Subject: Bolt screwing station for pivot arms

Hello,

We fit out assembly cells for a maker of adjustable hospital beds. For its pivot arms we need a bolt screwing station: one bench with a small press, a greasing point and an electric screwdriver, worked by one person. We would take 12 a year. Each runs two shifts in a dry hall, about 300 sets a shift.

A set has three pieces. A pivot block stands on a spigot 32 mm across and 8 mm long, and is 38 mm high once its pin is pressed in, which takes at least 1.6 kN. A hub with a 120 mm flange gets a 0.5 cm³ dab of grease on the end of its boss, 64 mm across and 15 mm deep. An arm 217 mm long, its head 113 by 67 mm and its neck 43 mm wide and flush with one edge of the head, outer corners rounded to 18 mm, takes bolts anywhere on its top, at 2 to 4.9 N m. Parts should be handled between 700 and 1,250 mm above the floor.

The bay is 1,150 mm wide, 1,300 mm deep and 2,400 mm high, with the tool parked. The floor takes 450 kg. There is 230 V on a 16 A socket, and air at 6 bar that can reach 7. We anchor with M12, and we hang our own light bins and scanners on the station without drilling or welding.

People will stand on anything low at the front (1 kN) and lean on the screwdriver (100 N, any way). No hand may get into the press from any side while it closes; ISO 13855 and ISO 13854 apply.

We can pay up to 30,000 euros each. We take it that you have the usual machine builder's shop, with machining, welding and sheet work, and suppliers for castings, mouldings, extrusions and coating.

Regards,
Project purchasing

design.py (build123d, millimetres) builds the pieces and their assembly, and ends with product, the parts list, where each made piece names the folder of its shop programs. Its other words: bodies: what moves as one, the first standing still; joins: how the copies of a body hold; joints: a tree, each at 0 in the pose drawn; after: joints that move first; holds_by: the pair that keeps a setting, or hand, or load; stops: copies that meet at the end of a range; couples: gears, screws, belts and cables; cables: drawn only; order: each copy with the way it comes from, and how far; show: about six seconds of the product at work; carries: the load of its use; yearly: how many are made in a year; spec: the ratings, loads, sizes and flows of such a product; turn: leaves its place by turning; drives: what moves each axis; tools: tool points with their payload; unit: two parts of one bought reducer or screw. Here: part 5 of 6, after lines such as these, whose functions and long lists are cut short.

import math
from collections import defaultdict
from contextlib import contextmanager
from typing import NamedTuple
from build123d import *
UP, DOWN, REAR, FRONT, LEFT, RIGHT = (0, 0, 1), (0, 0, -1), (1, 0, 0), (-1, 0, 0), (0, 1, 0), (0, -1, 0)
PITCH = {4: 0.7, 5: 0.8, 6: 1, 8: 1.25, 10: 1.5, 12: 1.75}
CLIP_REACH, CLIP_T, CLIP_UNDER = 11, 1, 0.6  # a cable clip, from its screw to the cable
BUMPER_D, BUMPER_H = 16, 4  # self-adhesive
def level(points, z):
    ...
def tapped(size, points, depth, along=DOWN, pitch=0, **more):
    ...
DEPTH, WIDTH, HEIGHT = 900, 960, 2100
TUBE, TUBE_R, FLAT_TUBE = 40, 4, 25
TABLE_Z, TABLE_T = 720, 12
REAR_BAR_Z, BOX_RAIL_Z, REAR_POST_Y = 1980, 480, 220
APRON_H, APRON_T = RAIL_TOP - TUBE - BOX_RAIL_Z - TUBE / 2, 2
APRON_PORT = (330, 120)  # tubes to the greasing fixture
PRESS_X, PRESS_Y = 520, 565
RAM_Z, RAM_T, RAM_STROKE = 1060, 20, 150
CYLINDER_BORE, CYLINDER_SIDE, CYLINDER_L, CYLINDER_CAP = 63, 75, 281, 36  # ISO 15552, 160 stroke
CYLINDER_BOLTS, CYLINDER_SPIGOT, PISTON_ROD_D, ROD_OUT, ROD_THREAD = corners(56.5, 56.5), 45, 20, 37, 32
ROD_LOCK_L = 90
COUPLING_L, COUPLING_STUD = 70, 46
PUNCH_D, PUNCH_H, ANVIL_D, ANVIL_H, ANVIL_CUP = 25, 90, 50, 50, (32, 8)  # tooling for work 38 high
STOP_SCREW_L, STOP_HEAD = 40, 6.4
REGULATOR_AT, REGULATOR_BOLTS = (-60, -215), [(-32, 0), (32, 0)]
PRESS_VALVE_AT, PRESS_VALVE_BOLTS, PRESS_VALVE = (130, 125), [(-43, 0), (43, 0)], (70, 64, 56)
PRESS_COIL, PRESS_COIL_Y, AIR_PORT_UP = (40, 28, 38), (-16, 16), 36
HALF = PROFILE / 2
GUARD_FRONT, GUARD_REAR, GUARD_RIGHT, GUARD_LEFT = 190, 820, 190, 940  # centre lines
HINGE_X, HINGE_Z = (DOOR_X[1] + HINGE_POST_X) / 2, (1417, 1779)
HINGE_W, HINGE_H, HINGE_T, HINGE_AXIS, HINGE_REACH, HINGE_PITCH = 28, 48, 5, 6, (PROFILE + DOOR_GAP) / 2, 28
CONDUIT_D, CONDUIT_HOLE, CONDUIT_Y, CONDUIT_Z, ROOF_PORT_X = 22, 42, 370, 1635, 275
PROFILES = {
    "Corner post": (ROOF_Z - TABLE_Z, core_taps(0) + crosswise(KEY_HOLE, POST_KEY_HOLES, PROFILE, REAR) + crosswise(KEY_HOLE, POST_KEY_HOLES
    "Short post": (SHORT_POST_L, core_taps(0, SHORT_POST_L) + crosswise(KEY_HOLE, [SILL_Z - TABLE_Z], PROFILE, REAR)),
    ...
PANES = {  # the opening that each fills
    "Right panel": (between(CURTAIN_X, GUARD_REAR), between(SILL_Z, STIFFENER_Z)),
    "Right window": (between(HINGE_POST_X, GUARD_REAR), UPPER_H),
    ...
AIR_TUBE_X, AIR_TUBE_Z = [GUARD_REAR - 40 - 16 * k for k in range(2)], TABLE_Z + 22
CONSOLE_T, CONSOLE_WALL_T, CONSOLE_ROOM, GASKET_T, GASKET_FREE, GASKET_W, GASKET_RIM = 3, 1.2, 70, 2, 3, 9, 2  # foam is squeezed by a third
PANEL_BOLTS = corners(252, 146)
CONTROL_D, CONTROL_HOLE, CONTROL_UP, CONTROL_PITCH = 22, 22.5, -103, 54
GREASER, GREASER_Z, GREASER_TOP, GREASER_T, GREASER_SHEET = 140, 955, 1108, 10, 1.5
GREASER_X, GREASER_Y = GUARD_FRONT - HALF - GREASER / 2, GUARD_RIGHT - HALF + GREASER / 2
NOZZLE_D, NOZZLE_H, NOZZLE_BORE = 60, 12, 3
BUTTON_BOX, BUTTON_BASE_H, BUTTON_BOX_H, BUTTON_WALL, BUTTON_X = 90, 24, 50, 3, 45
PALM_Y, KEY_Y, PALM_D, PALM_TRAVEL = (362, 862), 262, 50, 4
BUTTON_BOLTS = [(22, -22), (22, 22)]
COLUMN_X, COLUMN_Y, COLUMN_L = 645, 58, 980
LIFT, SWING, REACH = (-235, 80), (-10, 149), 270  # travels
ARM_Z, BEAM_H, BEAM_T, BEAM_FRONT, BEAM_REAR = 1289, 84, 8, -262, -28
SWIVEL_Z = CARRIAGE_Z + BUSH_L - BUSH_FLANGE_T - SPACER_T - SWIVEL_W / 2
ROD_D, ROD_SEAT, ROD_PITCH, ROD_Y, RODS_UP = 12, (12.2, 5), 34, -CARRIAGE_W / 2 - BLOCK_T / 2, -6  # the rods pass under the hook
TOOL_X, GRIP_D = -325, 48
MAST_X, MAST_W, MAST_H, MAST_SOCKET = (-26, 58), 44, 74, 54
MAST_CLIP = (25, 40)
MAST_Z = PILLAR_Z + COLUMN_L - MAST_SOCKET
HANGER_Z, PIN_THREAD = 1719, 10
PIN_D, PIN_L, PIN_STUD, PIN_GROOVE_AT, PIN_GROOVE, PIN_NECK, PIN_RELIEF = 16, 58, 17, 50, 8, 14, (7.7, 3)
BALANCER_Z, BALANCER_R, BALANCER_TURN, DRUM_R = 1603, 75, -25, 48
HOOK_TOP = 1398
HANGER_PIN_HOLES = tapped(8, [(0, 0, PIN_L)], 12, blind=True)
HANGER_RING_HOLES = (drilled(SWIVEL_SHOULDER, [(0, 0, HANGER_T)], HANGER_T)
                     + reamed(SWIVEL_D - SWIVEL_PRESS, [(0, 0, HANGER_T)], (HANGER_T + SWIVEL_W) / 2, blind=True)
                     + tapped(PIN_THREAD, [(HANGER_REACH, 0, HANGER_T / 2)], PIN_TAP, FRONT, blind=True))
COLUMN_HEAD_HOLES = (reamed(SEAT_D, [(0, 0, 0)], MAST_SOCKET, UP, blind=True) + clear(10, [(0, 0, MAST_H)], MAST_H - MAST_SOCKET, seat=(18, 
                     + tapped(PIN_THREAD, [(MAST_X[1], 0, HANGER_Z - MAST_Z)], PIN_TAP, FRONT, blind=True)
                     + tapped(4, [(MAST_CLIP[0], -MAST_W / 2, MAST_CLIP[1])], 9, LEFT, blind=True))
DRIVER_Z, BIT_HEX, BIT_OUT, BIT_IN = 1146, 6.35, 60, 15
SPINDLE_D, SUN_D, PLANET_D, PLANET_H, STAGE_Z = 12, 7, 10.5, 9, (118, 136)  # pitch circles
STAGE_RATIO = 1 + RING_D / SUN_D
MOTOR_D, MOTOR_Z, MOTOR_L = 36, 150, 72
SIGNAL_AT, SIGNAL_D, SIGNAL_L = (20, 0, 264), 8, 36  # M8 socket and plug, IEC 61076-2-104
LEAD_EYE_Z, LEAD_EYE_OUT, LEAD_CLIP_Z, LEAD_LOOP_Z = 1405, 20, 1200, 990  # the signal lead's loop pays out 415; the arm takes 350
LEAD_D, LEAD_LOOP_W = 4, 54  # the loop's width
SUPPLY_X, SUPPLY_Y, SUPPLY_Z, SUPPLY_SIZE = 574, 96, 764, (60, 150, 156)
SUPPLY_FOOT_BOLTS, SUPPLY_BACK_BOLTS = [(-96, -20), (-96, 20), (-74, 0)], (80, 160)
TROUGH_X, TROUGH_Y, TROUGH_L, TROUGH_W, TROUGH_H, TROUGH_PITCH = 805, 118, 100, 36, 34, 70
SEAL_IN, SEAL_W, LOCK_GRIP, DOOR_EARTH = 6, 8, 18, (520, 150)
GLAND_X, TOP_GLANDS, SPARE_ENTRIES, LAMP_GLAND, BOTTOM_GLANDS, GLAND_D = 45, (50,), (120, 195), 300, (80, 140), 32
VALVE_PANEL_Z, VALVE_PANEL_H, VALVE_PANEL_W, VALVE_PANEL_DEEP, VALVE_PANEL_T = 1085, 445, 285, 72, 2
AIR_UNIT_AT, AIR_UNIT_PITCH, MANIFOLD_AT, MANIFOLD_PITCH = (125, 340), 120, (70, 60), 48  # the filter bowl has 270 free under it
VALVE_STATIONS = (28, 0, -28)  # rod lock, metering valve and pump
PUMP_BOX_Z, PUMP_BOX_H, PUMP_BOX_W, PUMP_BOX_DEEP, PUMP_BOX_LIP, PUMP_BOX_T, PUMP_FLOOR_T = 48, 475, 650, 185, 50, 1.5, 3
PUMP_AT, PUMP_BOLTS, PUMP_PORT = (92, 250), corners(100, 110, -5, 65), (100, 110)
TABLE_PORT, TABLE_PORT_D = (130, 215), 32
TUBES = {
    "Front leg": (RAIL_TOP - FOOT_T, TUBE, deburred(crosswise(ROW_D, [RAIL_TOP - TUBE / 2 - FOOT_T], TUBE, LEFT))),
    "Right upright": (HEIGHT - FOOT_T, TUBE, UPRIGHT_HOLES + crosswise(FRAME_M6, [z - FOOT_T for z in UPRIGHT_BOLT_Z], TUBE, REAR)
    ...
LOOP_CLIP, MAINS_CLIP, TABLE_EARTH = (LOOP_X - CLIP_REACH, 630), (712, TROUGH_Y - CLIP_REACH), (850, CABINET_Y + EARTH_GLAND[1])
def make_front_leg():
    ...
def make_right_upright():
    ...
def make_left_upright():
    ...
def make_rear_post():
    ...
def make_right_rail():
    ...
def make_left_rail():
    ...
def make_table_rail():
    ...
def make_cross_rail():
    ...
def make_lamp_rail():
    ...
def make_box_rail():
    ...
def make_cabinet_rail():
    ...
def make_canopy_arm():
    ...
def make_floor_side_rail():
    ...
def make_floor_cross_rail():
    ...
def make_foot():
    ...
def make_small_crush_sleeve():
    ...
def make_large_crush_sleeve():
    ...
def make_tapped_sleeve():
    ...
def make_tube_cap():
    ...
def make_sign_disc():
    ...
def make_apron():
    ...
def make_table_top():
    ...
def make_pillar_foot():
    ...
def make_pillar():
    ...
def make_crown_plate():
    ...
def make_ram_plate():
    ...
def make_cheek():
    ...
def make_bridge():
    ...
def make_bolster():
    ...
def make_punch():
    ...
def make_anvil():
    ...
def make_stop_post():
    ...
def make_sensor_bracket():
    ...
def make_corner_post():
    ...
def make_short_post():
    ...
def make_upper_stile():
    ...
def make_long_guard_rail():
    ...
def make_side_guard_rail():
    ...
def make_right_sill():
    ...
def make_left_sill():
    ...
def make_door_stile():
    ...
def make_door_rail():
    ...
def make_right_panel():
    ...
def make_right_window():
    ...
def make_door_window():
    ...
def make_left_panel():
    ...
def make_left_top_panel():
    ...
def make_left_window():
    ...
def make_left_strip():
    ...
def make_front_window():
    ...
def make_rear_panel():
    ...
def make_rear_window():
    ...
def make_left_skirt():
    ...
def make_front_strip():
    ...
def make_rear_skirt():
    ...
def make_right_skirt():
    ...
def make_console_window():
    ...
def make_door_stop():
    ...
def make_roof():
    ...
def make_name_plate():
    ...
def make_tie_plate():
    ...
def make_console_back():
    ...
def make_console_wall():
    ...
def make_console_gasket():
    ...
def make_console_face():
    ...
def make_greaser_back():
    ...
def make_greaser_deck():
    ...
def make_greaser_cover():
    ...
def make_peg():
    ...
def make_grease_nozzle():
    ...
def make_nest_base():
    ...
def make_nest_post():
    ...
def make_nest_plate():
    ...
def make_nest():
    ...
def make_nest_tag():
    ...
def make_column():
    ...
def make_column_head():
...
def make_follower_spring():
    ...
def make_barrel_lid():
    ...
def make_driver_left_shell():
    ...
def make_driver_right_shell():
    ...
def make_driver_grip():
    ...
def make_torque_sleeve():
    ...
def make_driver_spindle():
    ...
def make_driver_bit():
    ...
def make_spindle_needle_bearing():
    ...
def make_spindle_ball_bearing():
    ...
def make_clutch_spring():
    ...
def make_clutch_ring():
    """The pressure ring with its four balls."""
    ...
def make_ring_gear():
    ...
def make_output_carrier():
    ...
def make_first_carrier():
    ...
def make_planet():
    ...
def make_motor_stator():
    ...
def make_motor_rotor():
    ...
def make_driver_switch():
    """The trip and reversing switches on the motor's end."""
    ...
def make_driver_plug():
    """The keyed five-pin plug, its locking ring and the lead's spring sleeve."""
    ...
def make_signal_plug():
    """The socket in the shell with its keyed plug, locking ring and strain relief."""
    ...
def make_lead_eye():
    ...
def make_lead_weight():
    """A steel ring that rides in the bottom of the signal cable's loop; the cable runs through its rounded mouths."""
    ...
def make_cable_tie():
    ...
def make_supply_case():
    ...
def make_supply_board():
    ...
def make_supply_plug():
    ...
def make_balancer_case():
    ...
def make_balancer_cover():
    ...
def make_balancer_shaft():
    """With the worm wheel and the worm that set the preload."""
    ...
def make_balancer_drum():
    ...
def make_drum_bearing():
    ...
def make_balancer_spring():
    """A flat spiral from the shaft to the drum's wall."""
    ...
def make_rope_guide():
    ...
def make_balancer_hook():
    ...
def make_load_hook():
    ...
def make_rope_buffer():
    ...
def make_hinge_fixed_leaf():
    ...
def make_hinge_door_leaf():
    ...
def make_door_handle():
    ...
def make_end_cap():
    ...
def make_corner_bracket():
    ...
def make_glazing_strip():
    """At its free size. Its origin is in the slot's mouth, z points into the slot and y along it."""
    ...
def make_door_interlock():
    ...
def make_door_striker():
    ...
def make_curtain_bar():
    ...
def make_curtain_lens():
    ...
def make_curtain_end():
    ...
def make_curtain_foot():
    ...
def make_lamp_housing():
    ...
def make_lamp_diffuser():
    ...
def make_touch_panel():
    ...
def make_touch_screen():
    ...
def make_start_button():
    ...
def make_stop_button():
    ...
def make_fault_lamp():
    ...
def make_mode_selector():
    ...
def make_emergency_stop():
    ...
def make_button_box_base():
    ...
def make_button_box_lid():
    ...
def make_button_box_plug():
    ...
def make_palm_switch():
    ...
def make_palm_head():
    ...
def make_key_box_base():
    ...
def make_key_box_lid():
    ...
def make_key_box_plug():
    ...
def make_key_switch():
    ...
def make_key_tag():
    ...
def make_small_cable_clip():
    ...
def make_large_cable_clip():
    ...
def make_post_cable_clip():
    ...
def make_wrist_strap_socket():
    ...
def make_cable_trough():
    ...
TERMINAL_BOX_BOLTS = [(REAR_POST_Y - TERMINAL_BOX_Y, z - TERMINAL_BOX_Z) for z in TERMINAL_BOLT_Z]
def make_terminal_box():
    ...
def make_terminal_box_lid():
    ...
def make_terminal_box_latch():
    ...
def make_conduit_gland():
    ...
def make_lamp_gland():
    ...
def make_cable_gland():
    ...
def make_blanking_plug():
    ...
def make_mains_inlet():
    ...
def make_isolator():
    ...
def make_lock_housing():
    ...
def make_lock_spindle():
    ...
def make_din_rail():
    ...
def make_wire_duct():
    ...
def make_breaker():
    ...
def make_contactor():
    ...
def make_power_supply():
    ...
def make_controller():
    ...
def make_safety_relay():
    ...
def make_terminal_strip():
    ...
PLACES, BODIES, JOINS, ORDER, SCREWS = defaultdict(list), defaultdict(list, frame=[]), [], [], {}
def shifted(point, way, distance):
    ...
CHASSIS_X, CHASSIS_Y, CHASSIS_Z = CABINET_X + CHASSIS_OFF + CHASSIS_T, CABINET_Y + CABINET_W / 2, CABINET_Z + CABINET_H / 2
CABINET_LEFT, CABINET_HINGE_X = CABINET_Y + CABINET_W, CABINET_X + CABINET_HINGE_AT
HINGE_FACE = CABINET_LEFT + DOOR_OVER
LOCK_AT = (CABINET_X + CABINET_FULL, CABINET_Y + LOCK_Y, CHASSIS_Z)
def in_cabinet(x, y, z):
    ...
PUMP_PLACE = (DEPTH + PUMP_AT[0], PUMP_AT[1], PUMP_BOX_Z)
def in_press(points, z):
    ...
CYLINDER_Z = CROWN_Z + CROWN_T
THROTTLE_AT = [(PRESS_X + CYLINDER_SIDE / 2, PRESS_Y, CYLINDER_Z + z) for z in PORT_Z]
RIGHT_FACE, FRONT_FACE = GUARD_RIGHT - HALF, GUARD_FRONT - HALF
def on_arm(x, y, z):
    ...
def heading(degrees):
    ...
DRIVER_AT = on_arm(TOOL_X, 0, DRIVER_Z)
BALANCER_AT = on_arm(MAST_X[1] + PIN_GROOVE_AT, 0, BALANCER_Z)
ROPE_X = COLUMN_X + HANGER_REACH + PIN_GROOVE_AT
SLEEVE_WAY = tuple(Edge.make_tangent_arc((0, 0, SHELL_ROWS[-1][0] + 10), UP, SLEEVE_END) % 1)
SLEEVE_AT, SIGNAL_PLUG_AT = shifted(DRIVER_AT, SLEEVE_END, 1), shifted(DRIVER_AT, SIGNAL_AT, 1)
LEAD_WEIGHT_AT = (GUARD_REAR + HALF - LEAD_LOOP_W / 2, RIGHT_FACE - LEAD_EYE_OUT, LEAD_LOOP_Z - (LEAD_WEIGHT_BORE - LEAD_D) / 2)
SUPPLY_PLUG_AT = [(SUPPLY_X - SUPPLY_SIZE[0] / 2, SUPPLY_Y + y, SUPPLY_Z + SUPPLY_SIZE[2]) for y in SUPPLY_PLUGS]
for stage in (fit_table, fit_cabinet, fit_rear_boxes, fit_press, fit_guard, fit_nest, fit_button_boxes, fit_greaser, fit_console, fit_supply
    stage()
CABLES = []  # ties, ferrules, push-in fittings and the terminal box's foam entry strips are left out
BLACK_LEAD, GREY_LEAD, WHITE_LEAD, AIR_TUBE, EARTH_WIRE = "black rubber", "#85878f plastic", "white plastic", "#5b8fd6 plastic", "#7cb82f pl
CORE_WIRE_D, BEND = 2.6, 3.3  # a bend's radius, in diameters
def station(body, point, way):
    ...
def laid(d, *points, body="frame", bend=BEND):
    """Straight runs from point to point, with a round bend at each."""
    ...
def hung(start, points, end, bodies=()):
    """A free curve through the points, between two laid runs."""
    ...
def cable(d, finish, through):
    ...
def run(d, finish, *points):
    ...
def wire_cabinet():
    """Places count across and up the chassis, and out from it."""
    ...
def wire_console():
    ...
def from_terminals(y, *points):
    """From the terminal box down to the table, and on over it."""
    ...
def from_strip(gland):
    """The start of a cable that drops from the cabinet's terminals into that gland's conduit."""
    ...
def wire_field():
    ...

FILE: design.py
def wire_screwdriver():
    gland, mouth = in_cabinet(GLAND_X, BOTTOM_GLANDS[1], 10), (TROUGH_X - TROUGH_L / 2, TROUGH_Y, TABLE_Z + 18)
    cable(CONDUIT_D, BLACK_LEAD, hung(laid(CONDUIT_D, gland, (*gland[:2], 850)), [(985, 330, 735), (995, 200, 735)],
                                      laid(CONDUIT_D, shifted(mouth, REAR, TROUGH_L + 40), mouth)))
    lie = 3.5 + CLIP_UNDER
    clipped = laid(7, mouth, shifted(mouth, FRONT, 7),
                   *[(MAINS_CLIP[0] + x, TROUGH_Y, TABLE_Z + z) for x, z in ((13, lie), (-32, lie), (-32, 60))])
    mains = from_strip(gland) + CABLES[-1]["through"] + clipped[1:]  # live, neutral and earth
    cable(7, BLACK_LEAD, hung(mains, [(640, 140, 930), (585, 112, 1012)], laid(7, *[shifted(SUPPLY_PLUG_AT[1], UP, z) for z in (58, 54)])))
    x, side, over = MAST_CLIP[0] - CLIP_REACH, MAST_W / 2 + lie, MAST_Z + MAST_H + 20
    over_head = laid(7, on_arm(x, -side, MAST_Z + MAST_CLIP[1] - 6), on_arm(x, -side, over), on_arm(30, side, over), on_arm(45, side + 4, over - 38))
    under_arm = laid(7, *[shifted(SUPPLY_PLUG_AT[0], (0, y, z), 1) for y, z in ((0, 54), (0, 75), (-35, 85))])
    down_to_supply = hung(under_arm, [(545, -30, 1075), (635, -42, 1178), (715, -38, 1330), (665, -20, 1590)], over_head)
    cable(7, BLACK_LEAD, hung(down_to_supply, [(710, 112, 1620), (655, 118, 1480), (485, 105, 1340), (325, 110, 1358), (226, 95, 1480), (244, 82, 1553)],
                              laid(7, shifted(SLEEVE_AT, SLEEVE_WAY, 4), SLEEVE_AT, body="tool"), ["frame"] * 2 + ["carriage"] + ["tool"] * 3))
    # The torque-reached signal: from its clip the lead hangs in a loop, and runs out through the eye as the arm moves; the ring rises half as far.
    lane, rise, flat, (x, y, _) = RIGHT_FACE - 9, GUARD_REAR - CLIP_REACH, RIGHT_FACE - LEAD_D / 2 - CLIP_UNDER, LEAD_WEIGHT_AT
    down, up = x - LEAD_LOOP_W / 2, x + LEAD_LOOP_W / 2
    loop = laid(LEAD_D, *from_terminals(lane, (rise, lane)), (rise, flat, 800), (rise, flat, LEAD_CLIP_Z + 25), (down, y, LEAD_CLIP_Z + 25),
                (down, y, LEAD_LOOP_Z), (up, y, LEAD_LOOP_Z), (up, y, LEAD_EYE_Z), (rise, y, LEAD_EYE_Z))
    cable(LEAD_D, WHITE_LEAD, hung(loop, [(600, 96, LEAD_EYE_Z - 8)], laid(LEAD_D, *[shifted(SIGNAL_PLUG_AT, REAR, SIGNAL_L + u) for u in (10, 0)], body="tool")))
    switch = shifted(DRIVER_AT, (-14, 0, MOTOR_Z + MOTOR_L + 24), 1)
    cable(CORE_WIRE_D, WHITE_LEAD, laid(CORE_WIRE_D, SIGNAL_PLUG_AT, (*switch[:2], SIGNAL_PLUG_AT[2]), switch, body="tool"))
    guide = (ROPE_X, COLUMN_Y, BALANCER_Z - BALANCER_R - 5)
    cable(3.5, "stainless steel", [station("hanger", (ROPE_X, COLUMN_Y, HOOK_TOP + 18), UP), station("frame", guide, UP),
                                   station("drum", (*guide[:2], BALANCER_Z - DRUM_R - 1), UP)])


def pipe_air():
    under, drop = VALVE_PANEL_Z + MANIFOLD_AT[1] - 32, VALVE_PANEL_Z - 22
    run(8, AIR_TUBE, *[(DEPTH + 15, y, VALVE_PANEL_Z + z) for y, z in ((60, AIR_UNIT_AT[1] - 22), (60, MANIFOLD_AT[1] + 32))])
    regulator, valve = in_press([REGULATOR_AT, PRESS_VALVE_AT], CYLINDER_Z + AIR_PORT_UP)
    to_cap, feed = (shifted(valve, (x, -PRESS_VALVE[1] / 2, 0), 1) for x in (-10, 15))
    lower, upper = (shifted(point, (20, y, 0), 1) for point, y in zip(THROTTLE_AT, (30, -30)))
    lock = (PRESS_X, PRESS_Y - CYLINDER_SIDE / 2 - 16, CYLINDER_Z + ROD_LOCK_L / 2)
    lock_y, dose_y, pump_y = (MANIFOLD_AT[0] + y for y in VALVE_STATIONS)
    for x, y, port in zip(AIR_TUBE_X, (lock_y + 20, lock_y), (feed, lock)):  # the press valve is fed from the manifold's through port
        outside, inside, low = RIGHT_FACE - 22, GUARD_RIGHT + HALF + 18, AIR_TUBE_Z
        run(8, AIR_TUBE, (DEPTH + 15, y, under), (DEPTH + 15, y, drop), (DEPTH - 50, y, drop - 20), (x, outside, 900), (x, outside, low), (x, inside, low),
            (x, inside, port[2]), shifted(port, RIGHT, 60), port)
    run(8, AIR_TUBE, to_cap, (to_cap[0], *regulator[1:]), shifted(regulator, REAR, 23))
    run(8, AIR_TUBE, shifted(regulator, LEFT, 23), shifted(regulator, LEFT, 70), shifted(upper, RIGHT, 60), upper)
    run(8, AIR_TUBE, shifted(valve, FRONT, PRESS_VALVE[0] / 2), (lower[0], *valve[1:]), (lower[0], valve[1], lower[2]), lower)
    pump_air, hole = shifted(PUMP_PLACE, (-5, 335, 138), 1), (DEPTH + PUMP_PORT[0] + 5, PUMP_PORT[1])
    run(8, AIR_TUBE, (DEPTH + 20, pump_y, under), (DEPTH + 20, pump_y, drop), (*hole, 640), (*hole, 500), (*pump_air[:2], 500), pump_air)
    port_y, port_z, valve_z = APRON_PORT[0], BOX_RAIL_Z + TUBE / 2 + APRON_PORT[1], GREASER_TOP - GREASER_T - 110

    def to_greaser(u, v):
        return [(DEPTH + 50 + v, port_y + v, port_z + u), (DEPTH - 80, port_y + v, port_z + u), (700, TABLE_PORT[1] + v, 650 + u),
                (TABLE_PORT[0] + u, TABLE_PORT[1] + v, 650 + u),
                (TABLE_PORT[0] + u, TABLE_PORT[1] + v, 800), (GREASER_X + u + 6, GREASER_Y + v, 930), (GREASER_X + u + 6, GREASER_Y + v, valve_z)]

    for v in (-4, 4):
        run(6, AIR_TUBE, (DEPTH + 10, dose_y + v, under), (DEPTH + 10, dose_y + v, drop), (DEPTH + 50 + v, 85 + v, 800),
            (DEPTH + 50 + v, 85 + v, port_z + 6), *to_greaser(6, v))
    outlet = shifted(PUMP_PLACE, (10, -97, 60), 1)  # 120 bar, in a 400 bar hose
    coil = [(930, 78, 140), (800, 65, 78), (720, 115, 44), (680, 200, 58), (690, 250, 125), (730, 214, 216), (800, 130, 250), (890, 75, 240)]
    cable(9, BLACK_LEAD, hung(laid(9, outlet, shifted(outlet, RIGHT, 10)), coil,
                              laid(9, (hole[0] - 10, hole[1], 400), (hole[0] - 10, hole[1], port_z - 6), (DEPTH + 90, port_y, port_z - 6), *to_greaser(-6, 0))))


for stage in (wire_cabinet, wire_console, wire_field, wire_screwdriver, pipe_air):
    stage()


# ================================================================ Parts list

S235, DC01, ALU, C45, SHAFT, ACETAL = "mild steel S235", "steel DC01", "aluminium 6061-T6", "steel C45", "hardened shaft steel", "acetal (POM)"
WHITE, GREY, DARK_GREY, BROWN = "#f0efe4 paint", "#b4b3b2 paint", "#787876 paint", "#dba36a plastic"
BLACK, YELLOW, RED, GREEN, PALE = "black plastic", "#f6df20 plastic", "#d5232e plastic", "#15a383 plastic", "#bfc0b6 plastic"

MADE = {
    (S235, WHITE): [*TUBES, "Foot", "Small crush sleeve", "Large crush sleeve", "Tapped sleeve", "Tube cap", "Sign disc", "Apron"],
    (S235, "zinc steel"): ["Table top", "Crown plate", "Bolster", "Sensor bracket", "Supply bracket", "Chassis plate", "Hinge shim", "Lock tongue"],
    (S235, GREY): ["Lock keeper"],
    (S235, "blackened steel"): ["Nest base", "Nest plate"],
    (C45, "nickel"): ["Pillar foot", "Stop post", "Nest post", "Hanger pin"],
    ("alloy steel 42CrMo4", "blackened steel"): ["Punch", "Anvil"],
    (SHAFT, "chrome"): ["Pillar", "Column", "Reach rod"],
    ("aluminium 6063-T6", "aluminium"): list(PROFILES),
    (ALU, "aluminium"): ["Name plate", "Tie plate", "Nest tag", "Greaser back", "Greaser deck", "Column head", "Stop collar", "Carriage", "Beam", "Bush block",
                         "Hanger ring", "Rod head", "Rod tail", "Clamp saddle", "Clamp cap"],
    (ALU, "black anodised aluminium"): ["Ram plate", "Cheek", "Bridge"],
    ("stainless steel 304", "stainless steel"): ["Greaser cover"],
    ("polycarbonate", "clear"): [name for name in PANES if "panel" not in name] + ["Roof"],
    ("polycarbonate", BROWN): [name for name in PANES if "panel" in name],
    (DC01, "white paint"): ["Console back", "Console wall", "Console face"],
    (DC01, WHITE): ["Valve panel"],
    (DC01, GREY): ["Cabinet body", "Cabinet top", "Cabinet floor", "Cabinet lug", "Cabinet lip", "Cabinet door"],
    (DC01, DARK_GREY): ["Pump box", "Pump box floor", "Pump box top", "Pump box cover"],
    (ACETAL, "white plastic"): ["Peg", "Grease nozzle", "Door stop"],
    (ACETAL, "#38383c plastic"): ["Nest"],
    ("rubber NBR", "#d5232e rubber"): ["Lift buffer"],
    ("rubber NBR", "black rubber"): ["Reach buffer"],
    ("foam", "black foam"): ["Door seal", "Console gasket"],
}


def thread(d, start, end, male=False, pitch=None):
    start, end = ((0, 0, p) if isinstance(p, (int, float)) else p for p in (start, end))
    return {"male": male, "d": d, "pitch": pitch or PITCH[d], "from": start, "to": end}


def threads_of(holes):
    return [thread(h.d, h.at, shifted(h.at, h.along, h.depth), pitch=h.pitch) for h in holes if h.kind == "tap"]


def part(finish, grams, *threads, material=None):
    return {"finish": finish, "grams": grams, **({"threads": list(threads)} if threads else {}), **({"material": material} if material else {})}


def barrel_thread(length, d=CONTROL_D):
    return thread(d, 0, -length, True, 1.5)


BOX_THREADS = threads_of(tapped(5, level(BUTTON_BOLTS, 0), 14, UP))
BOUGHT = {
    "ISO4032 M8": {"Frame nut": {}},
    "ISO4032 M6": {"Lamp nut": {}},
    "ISO4032 M5": {"Earth nut": {}},
    "ISO4035 M10x1": {"Stop nut": {}},
    "ISO4035 M12x1": {"Sensor nut": {}},
    "ISO4035 M12x1.5": {"Lamp gland nut": {}, "Cable gland nut": {}},
    "ISO4035 M16x1.5": {"Rod nut": {}},
    "CLINCH M5": {"Hinge clinch nut": {}},
    "CLINCH M6": {"Box clinch nut": {}},
    "STANDOFF M6x16": {"Chassis standoff": {}},
    "STUD M5x12": {"Earth stud": {}},
    "ISO2338 8x20": {"Dowel": {}},
    "GLAND M12": {"Lamp gland": {}, "Cable gland": {}},
    f"FOOT {BUMPER_D}x{BUMPER_H}": {"Bumper": {"finish": "#dcdcd8 rubber"}},
    "large washer ISO 7093 M8": {"Large washer": part("zinc steel", 6)},
    "toothed lock washer DIN 6798 A M5": {"Earth washer": part("zinc steel", 0.3)},
    **{f"rubber grommet for a 32 hole in {wall:g} mm": {name: part("black rubber", grams, material="rubber")}
       for name, wall, grams in (("Table grommet", TABLE_T, 8), ("Apron grommet", APRON_T, 4), ("Pump box grommet", PUMP_BOX_T, 4))},
    "panel nut M22x1.5": {"Panel nut": part("nickel", 7, thread(CONTROL_D, 0, 5, pitch=1.5))},
    "gland lock nut M32x1.5": {"Gland nut": part("nickel", 28, thread(GLAND_D, 0, 6, pitch=1.5))},
    "conduit gland M32x1.5": {"Conduit gland": part(PALE, 35, barrel_thread(12, GLAND_D))},
    "blanking plug M32x1.5": {"Blanking plug": part("#55565a plastic", 10, barrel_thread(12, GLAND_D))},
    "hexagon spacer M5 x 70, tapped both ends": {"Console spacer": part("zinc steel", 36, thread(5, 0, CONSOLE_ROOM))},
    "slot nut M5 for slot 8, with sprung ball": {"Slot nut": part("zinc steel", 7, thread(5, -0.7, -7))},
    "EPDM glazing channel for a 5 mm pane in slot 8, cut to 460": {"Glazing strip": part("#8a8c90 rubber", 21, material="rubber EPDM")},
    "end cap for 30 x 30 profile": {"End cap": part(BLACK, 2.5, material="PA6")},
    "die-cast corner bracket 28 x 28 for slot 8": {"Corner bracket": part("aluminium", 20, material="aluminium A380")},
    "hexagon head stop screw M10x1 x 40, hardened": {"Stop screw": part("blackened steel", 35, thread(10, 0, -STOP_SCREW_L, True, 1))},
    "flanged linear ball bushing LMF25LUU with wipers": {"Pillar bushing": part("steel", 600)},
    "flanged linear and rotary ball bushing 25 x 40 x 112": {"Column bushing": part("steel", 600)},
    "double-row angular contact ball bearing 3808-2RS, 40 x 52 x 10": {"Swivel inner ring": part("steel", 24), "Swivel outer ring": part("steel", 22)},
    "ground spacer ring 40 x 44 x 5": {"Swivel spacer": part("steel", 10)},
    "linear ball bushing LM12UU": {"Reach bushing": part("steel", 42)},
    "pneumatic cylinder ISO 15552, 63 bore, 160 stroke, 10 bar, with spring-applied 3 kN rod brake and its hand release, "
    "two one-way throttles and two 24 V reed switches": {  # separate articles, fitted as one
        "Cylinder barrel": part("aluminium", 1900, *threads_of(CYLINDER_PORTS),
                                *[thread(8, p, shifted(p, DOWN, 16), True) for p in level(CYLINDER_BOLTS, ROD_LOCK_L)]),
        "Rod lock": part("aluminium", 1500, *threads_of(ROD_LOCK_HOLES)),
        "Piston rod": part("chrome", 1250, thread(16, -ROD_OUT, -ROD_OUT - ROD_THREAD, True, 1.5)), "Piston seal": part("black rubber", 6, material="TPU"),
        "Port throttle": part("nickel", 90, thread(PORT_D, 0, -9, True, PORT_PITCH)), "Cylinder switch": part(BLACK, 10)},
    "floating coupling M16x1.5": {"Floating coupling": part("blackened steel", 650, thread(16, 0, -COUPLING_STUD, True, 1.5),
                                                            thread(16, COUPLING_L, COUPLING_L - 28, pitch=1.5))},
    "air regulator G1/4 with gauge and reverse-flow valve, 0.5 to 8 bar": {"Force regulator": part("aluminium", 380)},
    "air preparation unit G1/4: lockable valve, filter regulator, 24 V 2 W soft-start and dump valve, pressure switch": {
        "Air unit": part(PALE, 1400, *threads_of(air_bolts(AIR_UNIT_PITCH)))},
    "manifold with three 5/2 solenoid valves 24 V 2 W and exhaust throttles": {
        "Valve manifold": part("aluminium", 1000, *threads_of(air_bolts(MANIFOLD_PITCH)))},
    "5/2 press safety valve G1/4, category 4: two cross-monitored spools, each with a 24 V 3 W coil and a position sensor, off in 30 ms": {
        "Press valve": part("aluminium", 1100)},
    "air-operated grease metering valve, 0.1 to 2 cm3": {"Metering valve": part("aluminium", 330, thread(10, 0, GREASER_T, True),
            thread(6, GREASER_T, GREASER_T + NOZZLE_H, True))},
    "air-driven grease pump 20:1 with 4 litre barrel": {
        "Pump foot": part("#6b6740 paint", 2400, *threads_of(tapped(6, level(PUMP_BOLTS, 0), 10, UP))), "Pump body": part("#48484c paint", 5200),
        "Pump air motor": part("aluminium", 1900), "Pump end cap": part("black paint", 800), "Grease barrel": part("clear", 630, material="acrylic"),
        "Grease follower": part("#26251c plastic", 300), "Follower spring": part("zinc steel", 450), "Barrel lid": part("zinc steel", 1300)},
    "diffuse light sensor M12x1, 24 V PNP": {"Part sensor": part("nickel", 25, thread(12, 0, 50, True, 1))},
    "laser distance sensor 24 V, 160 to 450 mm": {"Height sensor": part("grey plastic", 80, thread(12, 0, -14, True, 1))},
    "electric screwdriver 30 V 200 W, 2 to 4.9 N m, 800 rpm: brushed motor, two-stage planetary reducer 25:1, shut-off ball clutch": {
        "Driver grip": part("#3c3a40 plastic", 120), "Driver left shell": part(YELLOW, 28), "Driver right shell": part(YELLOW, 28),
        "Torque sleeve": part(BLACK, 35),
        "Driver spindle": part("blackened steel", 115), "Driver bit": part("steel", 12), "Spindle needle bearing": part("steel", 9),
        "Spindle ball bearing": part("steel", 21),
        "Clutch spring": part("steel", 40), "Clutch ring": part("steel", 22), "Ring gear": part("steel", 110), "Output carrier": part("steel", 26),
        "First carrier": part("steel", 30), "Planet": part("steel", 5), "Motor stator": part("zinc steel", 150), "Motor rotor": part("copper", 95),
        "Driver switch": part(RED, 10), "Driver plug": part(BLACK, 30), "Signal plug": part("white plastic", 6), "Cable tie": part("#e0506a plastic", 1)},
    "eye screw M5, 13 bore": {"Lead eye": part("stainless steel", 14, thread(5, 0, -7, True))},
    "sliding steel ring weight 28 x 28, 13 bore": {"Lead weight": part("white paint", 100, material=S235)},
    "screwdriver power supply 230 V to 30 V 240 W, 18 A for 1 s, soft start, fused": {
        "Supply case": part(YELLOW, 380, *threads_of(tapped(5, [(0, 0, TABLE_Z + z - SUPPLY_Z) for z in SUPPLY_BACK_BOLTS], 11, FRONT))),
        "Supply board": part("green plastic", 620), "Supply plug": part(BLACK, 40)},
    "spring balancer 3 to 6 kg, 1.3 m of 3.5 mm rope": {
        "Balancer case": part("#f7cc08 paint", 560), "Balancer cover": part("#f7cc08 paint", 270), "Balancer shaft": part("blackened steel", 200),
        "Balancer drum": part("aluminium", 620), "Drum bearing": part("steel", 21), "Balancer spring": part("blackened steel", 240),
        "Rope guide": part(RED, 8), "Balancer hook": part("zinc steel", 45)},
    "swivel hook with rope stop": {"Load hook": part("zinc steel", 90), "Rope buffer": part("black rubber", 12)},
    "die-cast hinge 56 x 48": {"Hinge fixed leaf": part("#55565a paint", 55), "Hinge door leaf": part("#55565a paint", 45)},
    "bow handle, 94 centres": {"Door handle": part("#3c3e42 plastic", 45)},
    "coded interlock switch 24 V, two channels, with 30 N holding magnet": {"Door interlock": part(RED, 70)},
    "coded magnetic striker": {"Door striker": part(RED, 45)},
    "safety light curtain 24 V, type 4, 14 mm resolution, 570 high with no dead zone, 15 ms": {
        "Curtain bar": part("#d9d23c paint", 520), "Curtain lens": part("#3a1214 plastic", 14), "Curtain end": part(BLACK, 20),
        "Curtain foot": part(BLACK, 15)},
    "LED batten lamp 24 V 18 W": {
        "Lamp housing": part("white paint", 900, material="aluminium 6063-T6"), "Lamp diffuser": part("white plastic", 200)},
    "touch panel 24 V 10 W": {"Touch panel": part("#454c58 plastic", 750, *threads_of(tapped(4, level(PANEL_BOLTS, 0), 7, UP))),
                              "Touch screen": part("#a3b5bd plastic", 60)},
    "green push button 22 mm, 24 V": {"Start button": part("#1c4a44 plastic", 35, barrel_thread(36))},
    "red push button 22 mm, 24 V": {"Stop button": part(RED, 35, barrel_thread(36))},
    "red pilot lamp 22 mm, 24 V": {"Fault lamp": part("#e8707c plastic", 25, barrel_thread(36))},
    "selector switch 22 mm, 24 V": {"Mode selector": part("grey plastic", 40, barrel_thread(36))},
    "emergency stop button 22 mm, two NC contacts, 24 V": {"Emergency stop": part(RED, 60, barrel_thread(36))},
    "palm button station, NO and NC contact, 24 V": {
        "Button box base": part(BLACK, 80, *BOX_THREADS), "Button box lid": part(PALE, 60), "Button box plug": part(PALE, 2),
        "Palm switch": part("#0d7a62 plastic", 40), "Palm head": part(GREEN, 15)},
    "key switch station 24 V": {
        "Key box base": part(BLACK, 80, *BOX_THREADS), "Key box lid": part(PALE, 60), "Key box plug": part(PALE, 2), "Key switch": part("chrome", 70),
        "Key tag": part("#8c2028 plastic", 2)},
    "bonding point for two wrist straps": {"Wrist strap socket": part(BLACK, 15)},
    "nylon P-clip for 4 mm cable": {"Small cable clip": part(BLACK, 0.3, material="PA6")},
    "nylon P-clip for 4 mm cable and an M5 screw": {"Post cable clip": part("white plastic", 0.3, material="PA6")},
    "nylon P-clip for 7 mm cable": {"Large cable clip": part(BLACK, 0.4, material="PA6")},
    "PVC cable trough 36 x 34": {"Cable trough": part(PALE, 28)},
    "terminal box with 24 three-level terminals": {
        "Terminal box": part("#cfccc8 plastic", 750, *threads_of(tapped(6, level(TERMINAL_BOX_BOLTS, 0), 16, UP))),
        "Terminal box lid": part("#cfccc8 plastic", 160), "Terminal box latch": part(BLACK, 4)},
    "mains inlet IEC 60309, 230 V 16 A": {"Mains inlet": part("blue plastic", 110, barrel_thread(24, GLAND_D))},
    "lockable isolator switch, two poles, 230 V 20 A": {"Isolator": part(RED, 140, barrel_thread(24))},
    "quarter-turn lock with keyed wing knob": {"Lock housing": part("chrome", 55, barrel_thread(LOCK_GRIP - 1)),
                                               "Lock spindle": part(BLACK, 50, thread(5, -LOCK_GRIP - 2.5, 9.5 - LOCK_GRIP))},
    "top-hat rail EN 60715 35 x 7.5": {"DIN rail": part("zinc steel", 175)},
    "slotted PVC wire duct 40 x 70": {"Wire duct": part("grey plastic", 170)},
    "circuit breaker, two poles, 230 V 6 A": {"Breaker": part("white plastic", 230)},
    "contactor 9 A, 24 V coil, mirror contacts": {"Contactor": part("grey plastic", 480)},
    "rail power supply 230 V to 24 V 5 A": {"Power supply": part("aluminium", 620)},
    "PLC 24 V, 24 inputs, one of them analogue, 16 high-side outputs of 0.5 A": {"Controller": part("#454c58 plastic", 560)},
    "safety relay 24 V, two channels": {"Safety relay": part(YELLOW, 200)},
    "strip of 40 two-level rail terminals 2.5 mm2, four with 2 A fuses, two of 6 mm2 for earth": {"Terminal strip": part("grey plastic", 340)},
}
PIECES = {name: {"folder": name.lower().replace(" ", "_"), "material": material, "finish": finish} for (material, finish), names in MADE.items()
          for name in names}
PIECES |= {name: {"bought": article, **facts} for article, parts in BOUGHT.items() for name, facts in parts.items()} | SCREWS
PIECES["Hanger pin"]["threads"] = [thread(PIN_THREAD, -PIN_RELIEF[1], -PIN_STUD, True), *threads_of(HANGER_PIN_HOLES)]
PIECES["Hanger ring"]["threads"], PIECES["Column head"]["threads"] = threads_of(HANGER_RING_HOLES), threads_of(COLUMN_HEAD_HOLES)

AIR_BAR, AIR_BAR_MOST, SPINDLE_RPM = 6, 7, 800
PISTON_AREA = math.pi * CYLINDER_BORE**2 / 4
DOOR_OPEN, CABINET_OPEN = 126.2, 166  # there the bumper meets the column head, and the hinges' screw heads meet
SWIVEL = (-154, 125)  # from the beam's heel to the end of the carriage's slot
WORK_BOLTS, BOLT_START, BOLT_RUN, BOLT_TURNS = [(66, 100), (256, 74)], -195, 4, 5  # the farthest corner of the pocket's head, and its neck's end


def swung(degrees):
    """The arm at that angle, with the hanger still under the balancer."""
    return {"arm.turn": degrees, "swivel": -degrees}


def drive_bolt(count, x, y):
    ahead, aside = COLUMN_X - x, COLUMN_Y - y
    return [{"move": {**swung(math.degrees(math.atan2(aside, ahead))), "reach": math.hypot(ahead, aside) + TOOL_X}, "seconds": 0.7},
            {"move": {"arm.slide": BOLT_START}, "seconds": 0.5},
            {"move": {"arm.slide": BOLT_START - BOLT_RUN, "spindle": 360 * BOLT_TURNS * count}, "seconds": 0.5, "steady": True},
            {"move": {"arm.slide": BOLT_START / 2}, "seconds": 0.4}]


if __name__ == "__main__":
    def copies(piece, shape):
        return [place * shape for place in PLACES[piece]]

    assembly = Compound(children=[
        *copies("Floor side rail", make_floor_side_rail()),  # Floor side rail
        *copies("Front leg", make_front_leg()),  # Front leg
        *copies("Right upright", make_right_upright()),  # Right upright
        *copies("Foot", make_foot()),  # Foot
        *copies("Right rail", make_right_rail()),  # Right rail
        *copies("Canopy arm", make_canopy_arm()),  # Canopy arm
        *copies("Tube cap", make_tube_cap()),  # Tube cap
        *copies("Floor cross rail", make_floor_cross_rail()),  # Floor cross rail
        *copies("Table rail", make_table_rail()),  # Table rail
        *copies("Cross rail", make_cross_rail()),  # Cross rail
        *copies("Box rail", make_box_rail()),  # Box rail
        *copies("Lamp rail", make_lamp_rail()),  # Lamp rail
        *copies("Left upright", make_left_upright()),  # Left upright
        *copies("Left rail", make_left_rail()),  # Left rail
        *copies("Rear post", make_rear_post()),  # Rear post
        *copies("Cabinet rail", make_cabinet_rail()),  # Cabinet rail
        *copies("Apron", make_apron()),  # Apron
        *copies("Sign disc", make_sign_disc()),  # Sign disc
        *copies("Small crush sleeve", make_small_crush_sleeve()),  # Small crush sleeve
        *copies("Tapped sleeve", make_tapped_sleeve()),  # Tapped sleeve
        *copies("Large crush sleeve", make_large_crush_sleeve()),  # Large crush sleeve
        *copies("Table top", make_table_top()),  # Table top
        *copies("Table grommet", make_table_grommet()),  # Table grommet
        *copies("Apron grommet", make_apron_grommet()),  # Apron grommet
        *copies("Small cable clip", make_small_cable_clip()),  # Small cable clip
        *copies("Large cable clip", make_large_cable_clip()),  # Large cable clip
        *copies("Earth washer", make_earth_washer()),  # Earth washer
        *copies("Wrist strap socket", make_wrist_strap_socket()),  # Wrist strap socket
        *copies("Dowel", make_dowel()),  # Dowel
        *copies("Cabinet body", make_cabinet_body()),  # Cabinet body
        *copies("Cabinet floor", make_cabinet_floor()),  # Cabinet floor
        *copies("Cabinet top", make_cabinet_top()),  # Cabinet top
        *copies("Cabinet lip", make_cabinet_lip()),  # Cabinet lip
        *copies("Lock keeper", make_lock_keeper()),  # Lock keeper
        *copies("Cabinet lug", make_cabinet_lug()),  # Cabinet lug
        *copies("Chassis standoff", make_chassis_standoff()),  # Chassis standoff
        *copies("Hinge clinch nut", make_hinge_clinch_nut()),  # Hinge clinch nut
        *copies("Earth stud", make_earth_stud()),  # Earth stud
        *copies("Earth nut", make_earth_nut()),  # Earth nut
        *copies("Chassis plate", make_chassis_plate()),  # Chassis plate
        *copies("DIN rail", make_din_rail()),  # DIN rail
        *copies("Power supply", make_power_supply()),  # Power supply
        *copies("Contactor", make_contactor()),  # Contactor
        *copies("Breaker", make_breaker()),  # Breaker
        *copies("Controller", make_controller()),  # Controller
        *copies("Safety relay", make_safety_relay()),  # Safety relay
        *copies("Terminal strip", make_terminal_strip()),  # Terminal strip
        *copies("Wire duct", make_wire_duct()),  # Wire duct
        *copies("Conduit gland", make_conduit_gland()),  # Conduit gland
        *copies("Gland nut", make_gland_nut()),  # Gland nut
        *copies("Lamp gland", make_lamp_gland()),  # Lamp gland
        *copies("Lamp gland nut", make_lamp_gland_nut()),  # Lamp gland nut
        *copies("Blanking plug", make_blanking_plug()),  # Blanking plug
        *copies("Cable gland", make_cable_gland()),  # Cable gland
        *copies("Cable gland nut", make_cable_gland_nut()),  # Cable gland nut
        *copies("Mains inlet", make_mains_inlet()),  # Mains inlet
        *copies("Isolator", make_isolator()),  # Isolator
        *copies("Panel nut", make_panel_nut()),  # Panel nut
        *copies("Door seal", make_door_seal()),  # Door seal
        *copies("Cabinet door", make_cabinet_door()),  # Cabinet door
        *copies("Lock housing", make_lock_housing()),  # Lock housing
        *copies("Lock spindle", make_lock_spindle()),  # Lock spindle
        *copies("Lock tongue", make_lock_tongue()),  # Lock tongue
        *copies("Hinge shim", make_hinge_shim()),  # Hinge shim
        *copies("Hinge fixed leaf", make_hinge_fixed_leaf()),  # Hinge fixed leaf
        *copies("Hinge door leaf", make_hinge_door_leaf()),  # Hinge door leaf
        *copies("Frame nut", make_frame_nut()),  # Frame nut
        *copies("Valve panel", make_valve_panel()),  # Valve panel
        *copies("Box clinch nut", make_box_clinch_nut()),  # Box clinch nut
        *copies("Air unit", make_air_unit()),  # Air unit
        *copies("Valve manifold", make_valve_manifold()),  # Valve manifold
        *copies("Terminal box", make_terminal_box()),  # Terminal box
        *copies("Terminal box lid", make_terminal_box_lid()),  # Terminal box lid
        *copies("Terminal box latch", make_terminal_box_latch()),  # Terminal box latch
        *copies("Pump box", make_pump_box()),  # Pump box
        *copies("Pump box floor", make_pump_box_floor()),  # Pump box floor
        *copies("Pump box top", make_pump_box_top()),  # Pump box top
        *copies("Pump box grommet", make_pump_box_grommet()),  # Pump box grommet
        *copies("Pump foot", make_pump_foot()),  # Pump foot
        *copies("Pump body", make_pump_body()),  # Pump body
        *copies("Pump air motor", make_pump_air_motor()),  # Pump air motor
        *copies("Pump end cap", make_pump_end_cap()),  # Pump end cap
        *copies("Grease barrel", make_grease_barrel()),  # Grease barrel
        *copies("Grease follower", make_grease_follower()),  # Grease follower
        *copies("Follower spring", make_follower_spring()),  # Follower spring
        *copies("Barrel lid", make_barrel_lid()),  # Barrel lid
        *copies("Pump box cover", make_pump_box_cover()),  # Pump box cover
        *copies("Bolster", make_bolster()),  # Bolster
        *copies("Stop post", make_stop_post()),  # Stop post
        *copies("Stop screw", make_stop_screw()),  # Stop screw
        *copies("Stop nut", make_stop_nut()),  # Stop nut
        *copies("Anvil", make_anvil()),  # Anvil
        *copies("Sensor bracket", make_sensor_bracket()),  # Sensor bracket
        *copies("Part sensor", make_part_sensor()),  # Part sensor
        *copies("Sensor nut", make_sensor_nut()),  # Sensor nut
        *copies("Pillar foot", make_pillar_foot()),  # Pillar foot
        *copies("Pillar", make_pillar()),  # Pillar
        *copies("Ram plate", make_ram_plate()),  # Ram plate
        *copies("Pillar bushing", make_pillar_bushing()),  # Pillar bushing
        *copies("Punch", make_punch()),  # Punch
        *copies("Height sensor", make_height_sensor()),  # Height sensor
        *copies("Cheek", make_cheek()),  # Cheek
        *copies("Bridge", make_bridge()),  # Bridge
        *copies("Floating coupling", make_floating_coupling()),  # Floating coupling
        *copies("Rod nut", make_rod_nut()),  # Rod nut
        *copies("Crown plate", make_crown_plate()),  # Crown plate
        *copies("Cylinder barrel", make_cylinder_barrel()),  # Cylinder barrel
        *copies("Rod lock", make_rod_lock()),  # Rod lock
        *copies("Piston rod", make_piston_rod()),  # Piston rod
        *copies("Piston seal", make_piston_seal()),  # Piston seal
        *copies("Port throttle", make_port_throttle()),  # Port throttle
        *copies("Cylinder switch", make_cylinder_switch()),  # Cylinder switch
        *copies("Force regulator", make_force_regulator()),  # Force regulator
        *copies("Press valve", make_press_valve()),  # Press valve
        *copies("Side guard rail", make_side_guard_rail()),  # Side guard rail
        *copies("Short post", make_short_post()),  # Short post
        *copies("Upper stile", make_upper_stile()),  # Upper stile
        *copies("Left panel", make_left_panel()),  # Left panel
        *copies("Glazing strip", make_glazing_strip()),  # Glazing strip
        *copies("Left sill", make_left_sill()),  # Left sill
        *copies("Left skirt", make_left_skirt()),  # Left skirt
        *copies("Slot nut", make_slot_nut()),  # Slot nut
        *copies("Left strip", make_left_strip()),  # Left strip
        *copies("Left window", make_left_window()),  # Left window
        *copies("Left top panel", make_left_top_panel()),  # Left top panel
        *copies("Corner post", make_corner_post()),  # Corner post
        *copies("Long guard rail", make_long_guard_rail()),  # Long guard rail
        *copies("Rear skirt", make_rear_skirt()),  # Rear skirt
        *copies("Rear panel", make_rear_panel()),  # Rear panel
        *copies("Rear window", make_rear_window()),  # Rear window
        *copies("Front strip", make_front_strip()),  # Front strip
        *copies("Console window", make_console_window()),  # Console window
        *copies("Front window", make_front_window()),  # Front window
        *copies("Right sill", make_right_sill()),  # Right sill
        *copies("Right panel", make_right_panel()),  # Right panel
        *copies("Right skirt", make_right_skirt()),  # Right skirt
        *copies("Right window", make_right_window()),  # Right window
        *copies("Tie plate", make_tie_plate()),  # Tie plate
        *copies("Name plate", make_name_plate()),  # Name plate
        *copies("Corner bracket", make_corner_bracket()),  # Corner bracket
        *copies("Lead eye", make_lead_eye()),  # Lead eye
        *copies("Post cable clip", make_post_cable_clip()),  # Post cable clip
        *copies("Curtain bar", make_curtain_bar()),  # Curtain bar
        *copies("Curtain lens", make_curtain_lens()),  # Curtain lens
        *copies("Curtain end", make_curtain_end()),  # Curtain end
        *copies("Curtain foot", make_curtain_foot()),  # Curtain foot
        *copies("Door stop", make_door_stop()),  # Door stop
        *copies("Door interlock", make_door_interlock()),  # Door interlock
        *copies("Roof", make_roof()),  # Roof
        *copies("Door stile", make_door_stile()),  # Door stile
        *copies("Door rail", make_door_rail()),  # Door rail
        *copies("Door window", make_door_window()),  # Door window
        *copies("End cap", make_end_cap()),  # End cap
        *copies("Bumper", make_bumper()),  # Bumper
        *copies("Door handle", make_door_handle()),  # Door handle
        *copies("Door striker", make_door_striker()),  # Door striker
        *copies("Lamp housing", make_lamp_housing()),  # Lamp housing
        *copies("Lamp nut", make_lamp_nut()),  # Lamp nut
        *copies("Lamp diffuser", make_lamp_diffuser()),  # Lamp diffuser
        *copies("Nest base", make_nest_base()),  # Nest base
        *copies("Nest post", make_nest_post()),  # Nest post
        *copies("Nest plate", make_nest_plate()),  # Nest plate
        *copies("Nest", make_nest()),  # Nest
        *copies("Large washer", make_large_washer()),  # Large washer
        *copies("Nest tag", make_nest_tag()),  # Nest tag
        *copies("Button box base", make_button_box_base()),  # Button box base
        *copies("Button box lid", make_button_box_lid()),  # Button box lid
        *copies("Button box plug", make_button_box_plug()),  # Button box plug
        *copies("Palm switch", make_palm_switch()),  # Palm switch
        *copies("Palm head", make_palm_head()),  # Palm head
        *copies("Key box base", make_key_box_base()),  # Key box base
        *copies("Key box lid", make_key_box_lid()),  # Key box lid
        *copies("Key box plug", make_key_box_plug()),  # Key box plug
        *copies("Key switch", make_key_switch()),  # Key switch
        *copies("Key tag", make_key_tag()),  # Key tag
        *copies("Greaser back", make_greaser_back()),  # Greaser back
        *copies("Greaser deck", make_greaser_deck()),  # Greaser deck
        *copies("Peg", make_peg()),  # Peg
        *copies("Metering valve", make_metering_valve()),  # Metering valve
        *copies("Grease nozzle", make_grease_nozzle()),  # Grease nozzle
        *copies("Greaser cover", make_greaser_cover()),  # Greaser cover
        *copies("Console back", make_console_back()),  # Console back
        *copies("Console wall", make_console_wall()),  # Console wall
        *copies("Console spacer", make_console_spacer()),  # Console spacer
        *copies("Console face", make_console_face()),  # Console face
        *copies("Console gasket", make_console_gasket()),  # Console gasket
        *copies("Touch panel", make_touch_panel()),  # Touch panel
        *copies("Touch screen", make_touch_screen()),  # Touch screen
        *copies("Start button", make_start_button()),  # Start button
        *copies("Stop button", make_stop_button()),  # Stop button
        *copies("Mode selector", make_mode_selector()),  # Mode selector
        *copies("Emergency stop", make_emergency_stop()),  # Emergency stop
        *copies("Fault lamp", make_fault_lamp()),  # Fault lamp
        *copies("Supply bracket", make_supply_bracket()),  # Supply bracket
        *copies("Supply case", make_supply_case()),  # Supply case
        *copies("Supply board", make_supply_board()),  # Supply board
        *copies("Supply plug", make_supply_plug()),  # Supply plug
        *copies("Cable trough", make_cable_trough()),  # Cable trough
        *copies("Column", make_column()),  # Column
        *copies("Stop collar", make_stop_collar()),  # Stop collar
        *copies("Lift buffer", make_lift_buffer()),  # Lift buffer
        *copies("Carriage", make_carriage()),  # Carriage
        *copies("Hanger ring", make_hanger_ring()),  # Hanger ring
        *copies("Swivel outer ring", make_swivel_outer_ring()),  # Swivel outer ring
        *copies("Swivel inner ring", make_swivel_inner_ring()),  # Swivel inner ring
        *copies("Swivel spacer", make_swivel_spacer()),  # Swivel spacer
        *copies("Column bushing", make_column_bushing()),  # Column bushing
        *copies("Hanger pin", make_hanger_pin()),  # Hanger pin
        *copies("Beam", make_beam()),  # Beam
        *copies("Bush block", make_bush_block()),  # Bush block
        *copies("Reach bushing", make_reach_bushing()),  # Reach bushing
        *copies("Rod head", make_rod_head()),  # Rod head
        *copies("Reach rod", make_reach_rod()),  # Reach rod
        *copies("Clamp saddle", make_clamp_saddle()),  # Clamp saddle
        *copies("Reach buffer", make_reach_buffer()),  # Reach buffer
        *copies("Rod tail", make_rod_tail()),  # Rod tail
        *copies("Column head", make_column_head()),  # Column head
        *copies("Balancer case", make_balancer_case()),  # Balancer case
        *copies("Balancer cover", make_balancer_cover()),  # Balancer cover
        *copies("Balancer shaft", make_balancer_shaft()),  # Balancer shaft
        *copies("Balancer spring", make_balancer_spring()),  # Balancer spring
        *copies("Rope guide", make_rope_guide()),  # Rope guide
        *copies("Balancer drum", make_balancer_drum()),  # Balancer drum
        *copies("Drum bearing", make_drum_bearing()),  # Drum bearing
        *copies("Balancer hook", make_balancer_hook()),  # Balancer hook
        *copies("Load hook", make_load_hook()),  # Load hook
        *copies("Rope buffer", make_rope_buffer()),  # Rope buffer
        *copies("Driver grip", make_driver_grip()),  # Driver grip
        *copies("Driver left shell", make_driver_left_shell()),  # Driver left shell
        *copies("Driver right shell", make_driver_right_shell()),  # Driver right shell
        *copies("Torque sleeve", make_torque_sleeve()),  # Torque sleeve
        *copies("Spindle needle bearing", make_spindle_needle_bearing()),  # Spindle needle bearing
        *copies("Spindle ball bearing", make_spindle_ball_bearing()),  # Spindle ball bearing
        *copies("Clutch spring", make_clutch_spring()),  # Clutch spring
        *copies("Clutch ring", make_clutch_ring()),  # Clutch ring
        *copies("Ring gear", make_ring_gear()),  # Ring gear
        *copies("Motor stator", make_motor_stator()),  # Motor stator
        *copies("Driver switch", make_driver_switch()),  # Driver switch
        *copies("Driver plug", make_driver_plug()),  # Driver plug
        *copies("Driver spindle", make_driver_spindle()),  # Driver spindle
        *copies("Driver bit", make_driver_bit()),  # Driver bit
        *copies("Output carrier", make_output_carrier()),  # Output carrier
        *copies("First carrier", make_first_carrier()),  # First carrier
        *copies("Motor rotor", make_motor_rotor()),  # Motor rotor
        *copies("Cable tie", make_cable_tie()),  # Cable tie
        *copies("Signal plug", make_signal_plug()),  # Signal plug
        *copies("Planet", make_planet()),  # Planet
        *copies("Clamp cap", make_clamp_cap()),  # Clamp cap
        *copies("Lead weight", make_lead_weight()),  # Lead weight
        *copies("Button screw M4x8", make_button_screw(4, 8)),  # Button screw M4x8
        *copies("Button screw M4x10", make_button_screw(4, 10)),  # Button screw M4x10
        *copies("Button screw M5x8", make_button_screw(5, 8)),  # Button screw M5x8
        *copies("Button screw M5x10", make_button_screw(5, 10)),  # Button screw M5x10
        *copies("Button screw M5x12", make_button_screw(5, 12)),  # Button screw M5x12
        *copies("Button screw M5x16", make_button_screw(5, 16)),  # Button screw M5x16
        *copies("Button screw M5x20", make_button_screw(5, 20)),  # Button screw M5x20
        *copies("Button screw M5x25", make_button_screw(5, 25)),  # Button screw M5x25
        *copies("Button screw M6x12", make_button_screw(6, 12)),  # Button screw M6x12
        *copies("Button screw M6x16", make_button_screw(6, 16)),  # Button screw M6x16
        *copies("Button screw M6x20", make_button_screw(6, 20)),  # Button screw M6x20
        *copies("Button screw M6x50", make_button_screw(6, 50)),  # Button screw M6x50
        *copies("Button screw M6x55", make_button_screw(6, 55)),  # Button screw M6x55
        *copies("Button screw M8x12", make_button_screw(8, 12)),  # Button screw M8x12
        *copies("Button screw M8x20", make_button_screw(8, 20)),  # Button screw M8x20
        *copies("Button screw M8x55", make_button_screw(8, 55)),  # Button screw M8x55
        *copies("Cap screw M5x12", make_cap_screw(5, 12)),  # Cap screw M5x12
        *copies("Cap screw M5x16", make_cap_screw(5, 16)),  # Cap screw M5x16
        *copies("Cap screw M5x20", make_cap_screw(5, 20)),  # Cap screw M5x20
        *copies("Cap screw M6x16", make_cap_screw(6, 16)),  # Cap screw M6x16
        *copies("Cap screw M6x25", make_cap_screw(6, 25)),  # Cap screw M6x25
        *copies("Cap screw M6x35", make_cap_screw(6, 35)),  # Cap screw M6x35
        *copies("Cap screw M6x40", make_cap_screw(6, 40)),  # Cap screw M6x40
        *copies("Cap screw M8x20", make_cap_screw(8, 20)),  # Cap screw M8x20
        *copies("Cap screw M8x25", make_cap_screw(8, 25)),  # Cap screw M8x25
        *copies("Cap screw M8x30", make_cap_screw(8, 30)),  # Cap screw M8x30
        *copies("Cap screw M8x35", make_cap_screw(8, 35)),  # Cap screw M8x35
        *copies("Cap screw M8x40", make_cap_screw(8, 40)),  # Cap screw M8x40
        *copies("Cap screw M8x50", make_cap_screw(8, 50)),  # Cap screw M8x50
        *copies("Cap screw M8x70", make_cap_screw(8, 70)),  # Cap screw M8x70

        *copies("Cap screw M10x30", make_cap_screw(10, 30)),  # Cap screw M10x30
        *copies("Cap screw M10x35", make_cap_screw(10, 35)),  # Cap screw M10x35
        *copies("Set screw M5x8", make_set_screw(5, 8)),  # Set screw M5x8
        *copies("Sunk screw M8x25", make_sunk_screw(8, 25)),  # Sunk screw M8x25
        *copies("Sunk screw M8x35", make_sunk_screw(8, 35)),  # Sunk screw M8x35
    ])

product = {
    "name": "Bolt screwing station",
    "yearly": 12,
    "pieces": PIECES,
    "bodies": BODIES,
    "joins": JOINS,  # every screw and stud of the press and the arm is set in medium threadlocker
    "joints": [
        {"name": "ram", "type": "slide", "on": "frame", "moves": "ram", "at": (PRESS_X, PRESS_Y, RAM_Z), "axis": DOWN, "range": [0, RAM_STROKE]},
        {"name": "arm", "type": "turn-slide", "on": "frame", "moves": "carriage", "at": on_arm(0, 0, ARM_Z), "axis": UP,
         "range": {"slide": LIFT, "turn": SWING},
         "holds_by": ["Balancer spring-1", "Balancer drum-1"]},  # it balances the lift; the plumb rope leaves the swing at rest, and the swivel's seals damp it
        {"name": "swivel", "type": "hinge", "on": "carriage", "moves": "hanger", "at": on_arm(0, 0, SWIVEL_Z), "axis": UP, "range": SWIVEL},
        {"name": "reach", "type": "slide", "on": "carriage", "moves": "tool", "at": on_arm(BEAM_FRONT, ROD_Y, ARM_Z), "axis": FRONT, "range": [0, REACH]},
        {"name": "spindle", "type": "hinge", "on": "tool", "moves": "spindle", "at": DRIVER_AT, "axis": DOWN},
        {"name": "first stage", "type": "hinge", "on": "tool", "moves": "first stage", "at": shifted(DRIVER_AT, UP, STAGE_Z[1]), "axis": DOWN},
        {"name": "rotor", "type": "hinge", "on": "tool", "moves": "rotor", "at": shifted(DRIVER_AT, UP, MOTOR_Z), "axis": DOWN},
        {"name": "drum", "type": "hinge", "on": "frame", "moves": "drum", "at": BALANCER_AT, "axis": heading(BALANCER_TURN)},
        {"name": "door", "type": "hinge", "on": "frame", "moves": "door", "at": (HINGE_X, RIGHT_FACE - HINGE_AXIS, HINGE_Z[0]), "axis": UP,
         "range": [0, DOOR_OPEN],
         "after": {"arm.slide": LIFT[0]}, "holds_by": "hand"},  # shut, the interlock's 30 N magnet holds it
        {"name": "cabinet door", "type": "hinge", "on": "frame", "moves": "cabinet door", "at": (CABINET_HINGE_X, HINGE_FACE + HINGE_AXIS, CHASSIS_Z),
         "axis": UP,
         "range": [0, CABINET_OPEN], "after": {"cabinet lock": 90}, "holds_by": ["Lock tongue-1", "Lock keeper-1"]},
        {"name": "cabinet lock", "type": "hinge", "on": "cabinet door", "moves": "cabinet lock", "at": LOCK_AT, "axis": REAR, "range": [0, 90],
         "holds_by": ["Lock spindle-1", "Lock housing-1"]},
        *[{"name": palm, "type": "slide", "on": "frame", "moves": palm, "at": (BUTTON_X, y, TABLE_Z + BUTTON_BOX_H), "axis": DOWN, "range": [0, PALM_TRAVEL],
           "holds_by": [f"Palm head-{k}", f"Palm switch-{k}"]} for k, (palm, y) in enumerate(zip(("right palm", "left palm"), PALM_Y),
                   1)],  # sprung back inside the switch
    ],
    "stops": [
        {"joint": "ram", "at": 0, "between": ["Piston rod-1", "Cylinder barrel-1"]},
        {"joint": "ram", "at": RAM_STROKE, "between": ["Ram plate-1", "Stop screw-1"]},
        {"joint": "arm.slide", "at": LIFT[0], "between": ["Column bushing-1", "Lift buffer-1"]},
        {"joint": "arm.slide", "at": LIFT[1], "between": ["Lift buffer-2", "Stop collar-2"]},
        {"joint": "arm.turn", "at": SWING[0], "between": ["Bumper-3", "Right sill-1"]},
        {"joint": "arm.turn", "at": SWING[1], "between": ["Bumper-2", "Right upright-1"]},
        {"joint": "reach", "at": 0, "between": ["Reach buffer-1", "Bush block-1"]},
        {"joint": "reach", "at": REACH, "between": ["Reach buffer-3", "Bush block-1"]},
        {"joint": "door", "at": 0, "between": ["Door rail-1", "Door stop-1"]},
        {"joint": "door", "at": DOOR_OPEN, "between": ["Bumper-1", "Column head-1"]},
    ],
    "couples": [
        {"follows": "first stage", "drive": "spindle", "ratio": STAGE_RATIO, "between": ["First carrier-1", "Planet-1"], "unit": True},
        {"follows": "rotor", "drive": "first stage", "ratio": STAGE_RATIO, "between": ["Motor rotor-1", "Planet-5"], "unit": True},
        {"follows": "drum", "drive": "arm.slide", "ratio": math.degrees(1 / DRUM_R), "between": ["Balancer drum-1", "Rope buffer-1"], "cable": True},
    ],
    "drives": [
        {"joint": "ram", "by": ["Cylinder barrel-1", "Piston rod-1"], "rated": round(PISTON_AREA * AIR_BAR / 10),
         "peak": round(PISTON_AREA * AIR_BAR_MOST / 10), "speed": 200, "brake": True},
        {"joint": "spindle", "by": ["Motor stator-1", "Motor rotor-1"], "rated": 2, "peak": 4.9,
         "speed": 6 * SPINDLE_RPM},  # rated, peak: the clutch's range; speed: idle
    ],
    "tools": [{"on": "Clamp saddle-1", "at": shifted(DRIVER_AT, DOWN, BIT_OUT), "payload_kg": 1.2},
              {"on": "Punch-1", "at": (PRESS_X, PRESS_Y, RAM_Z - PUNCH_H), "payload_kg": 5}],
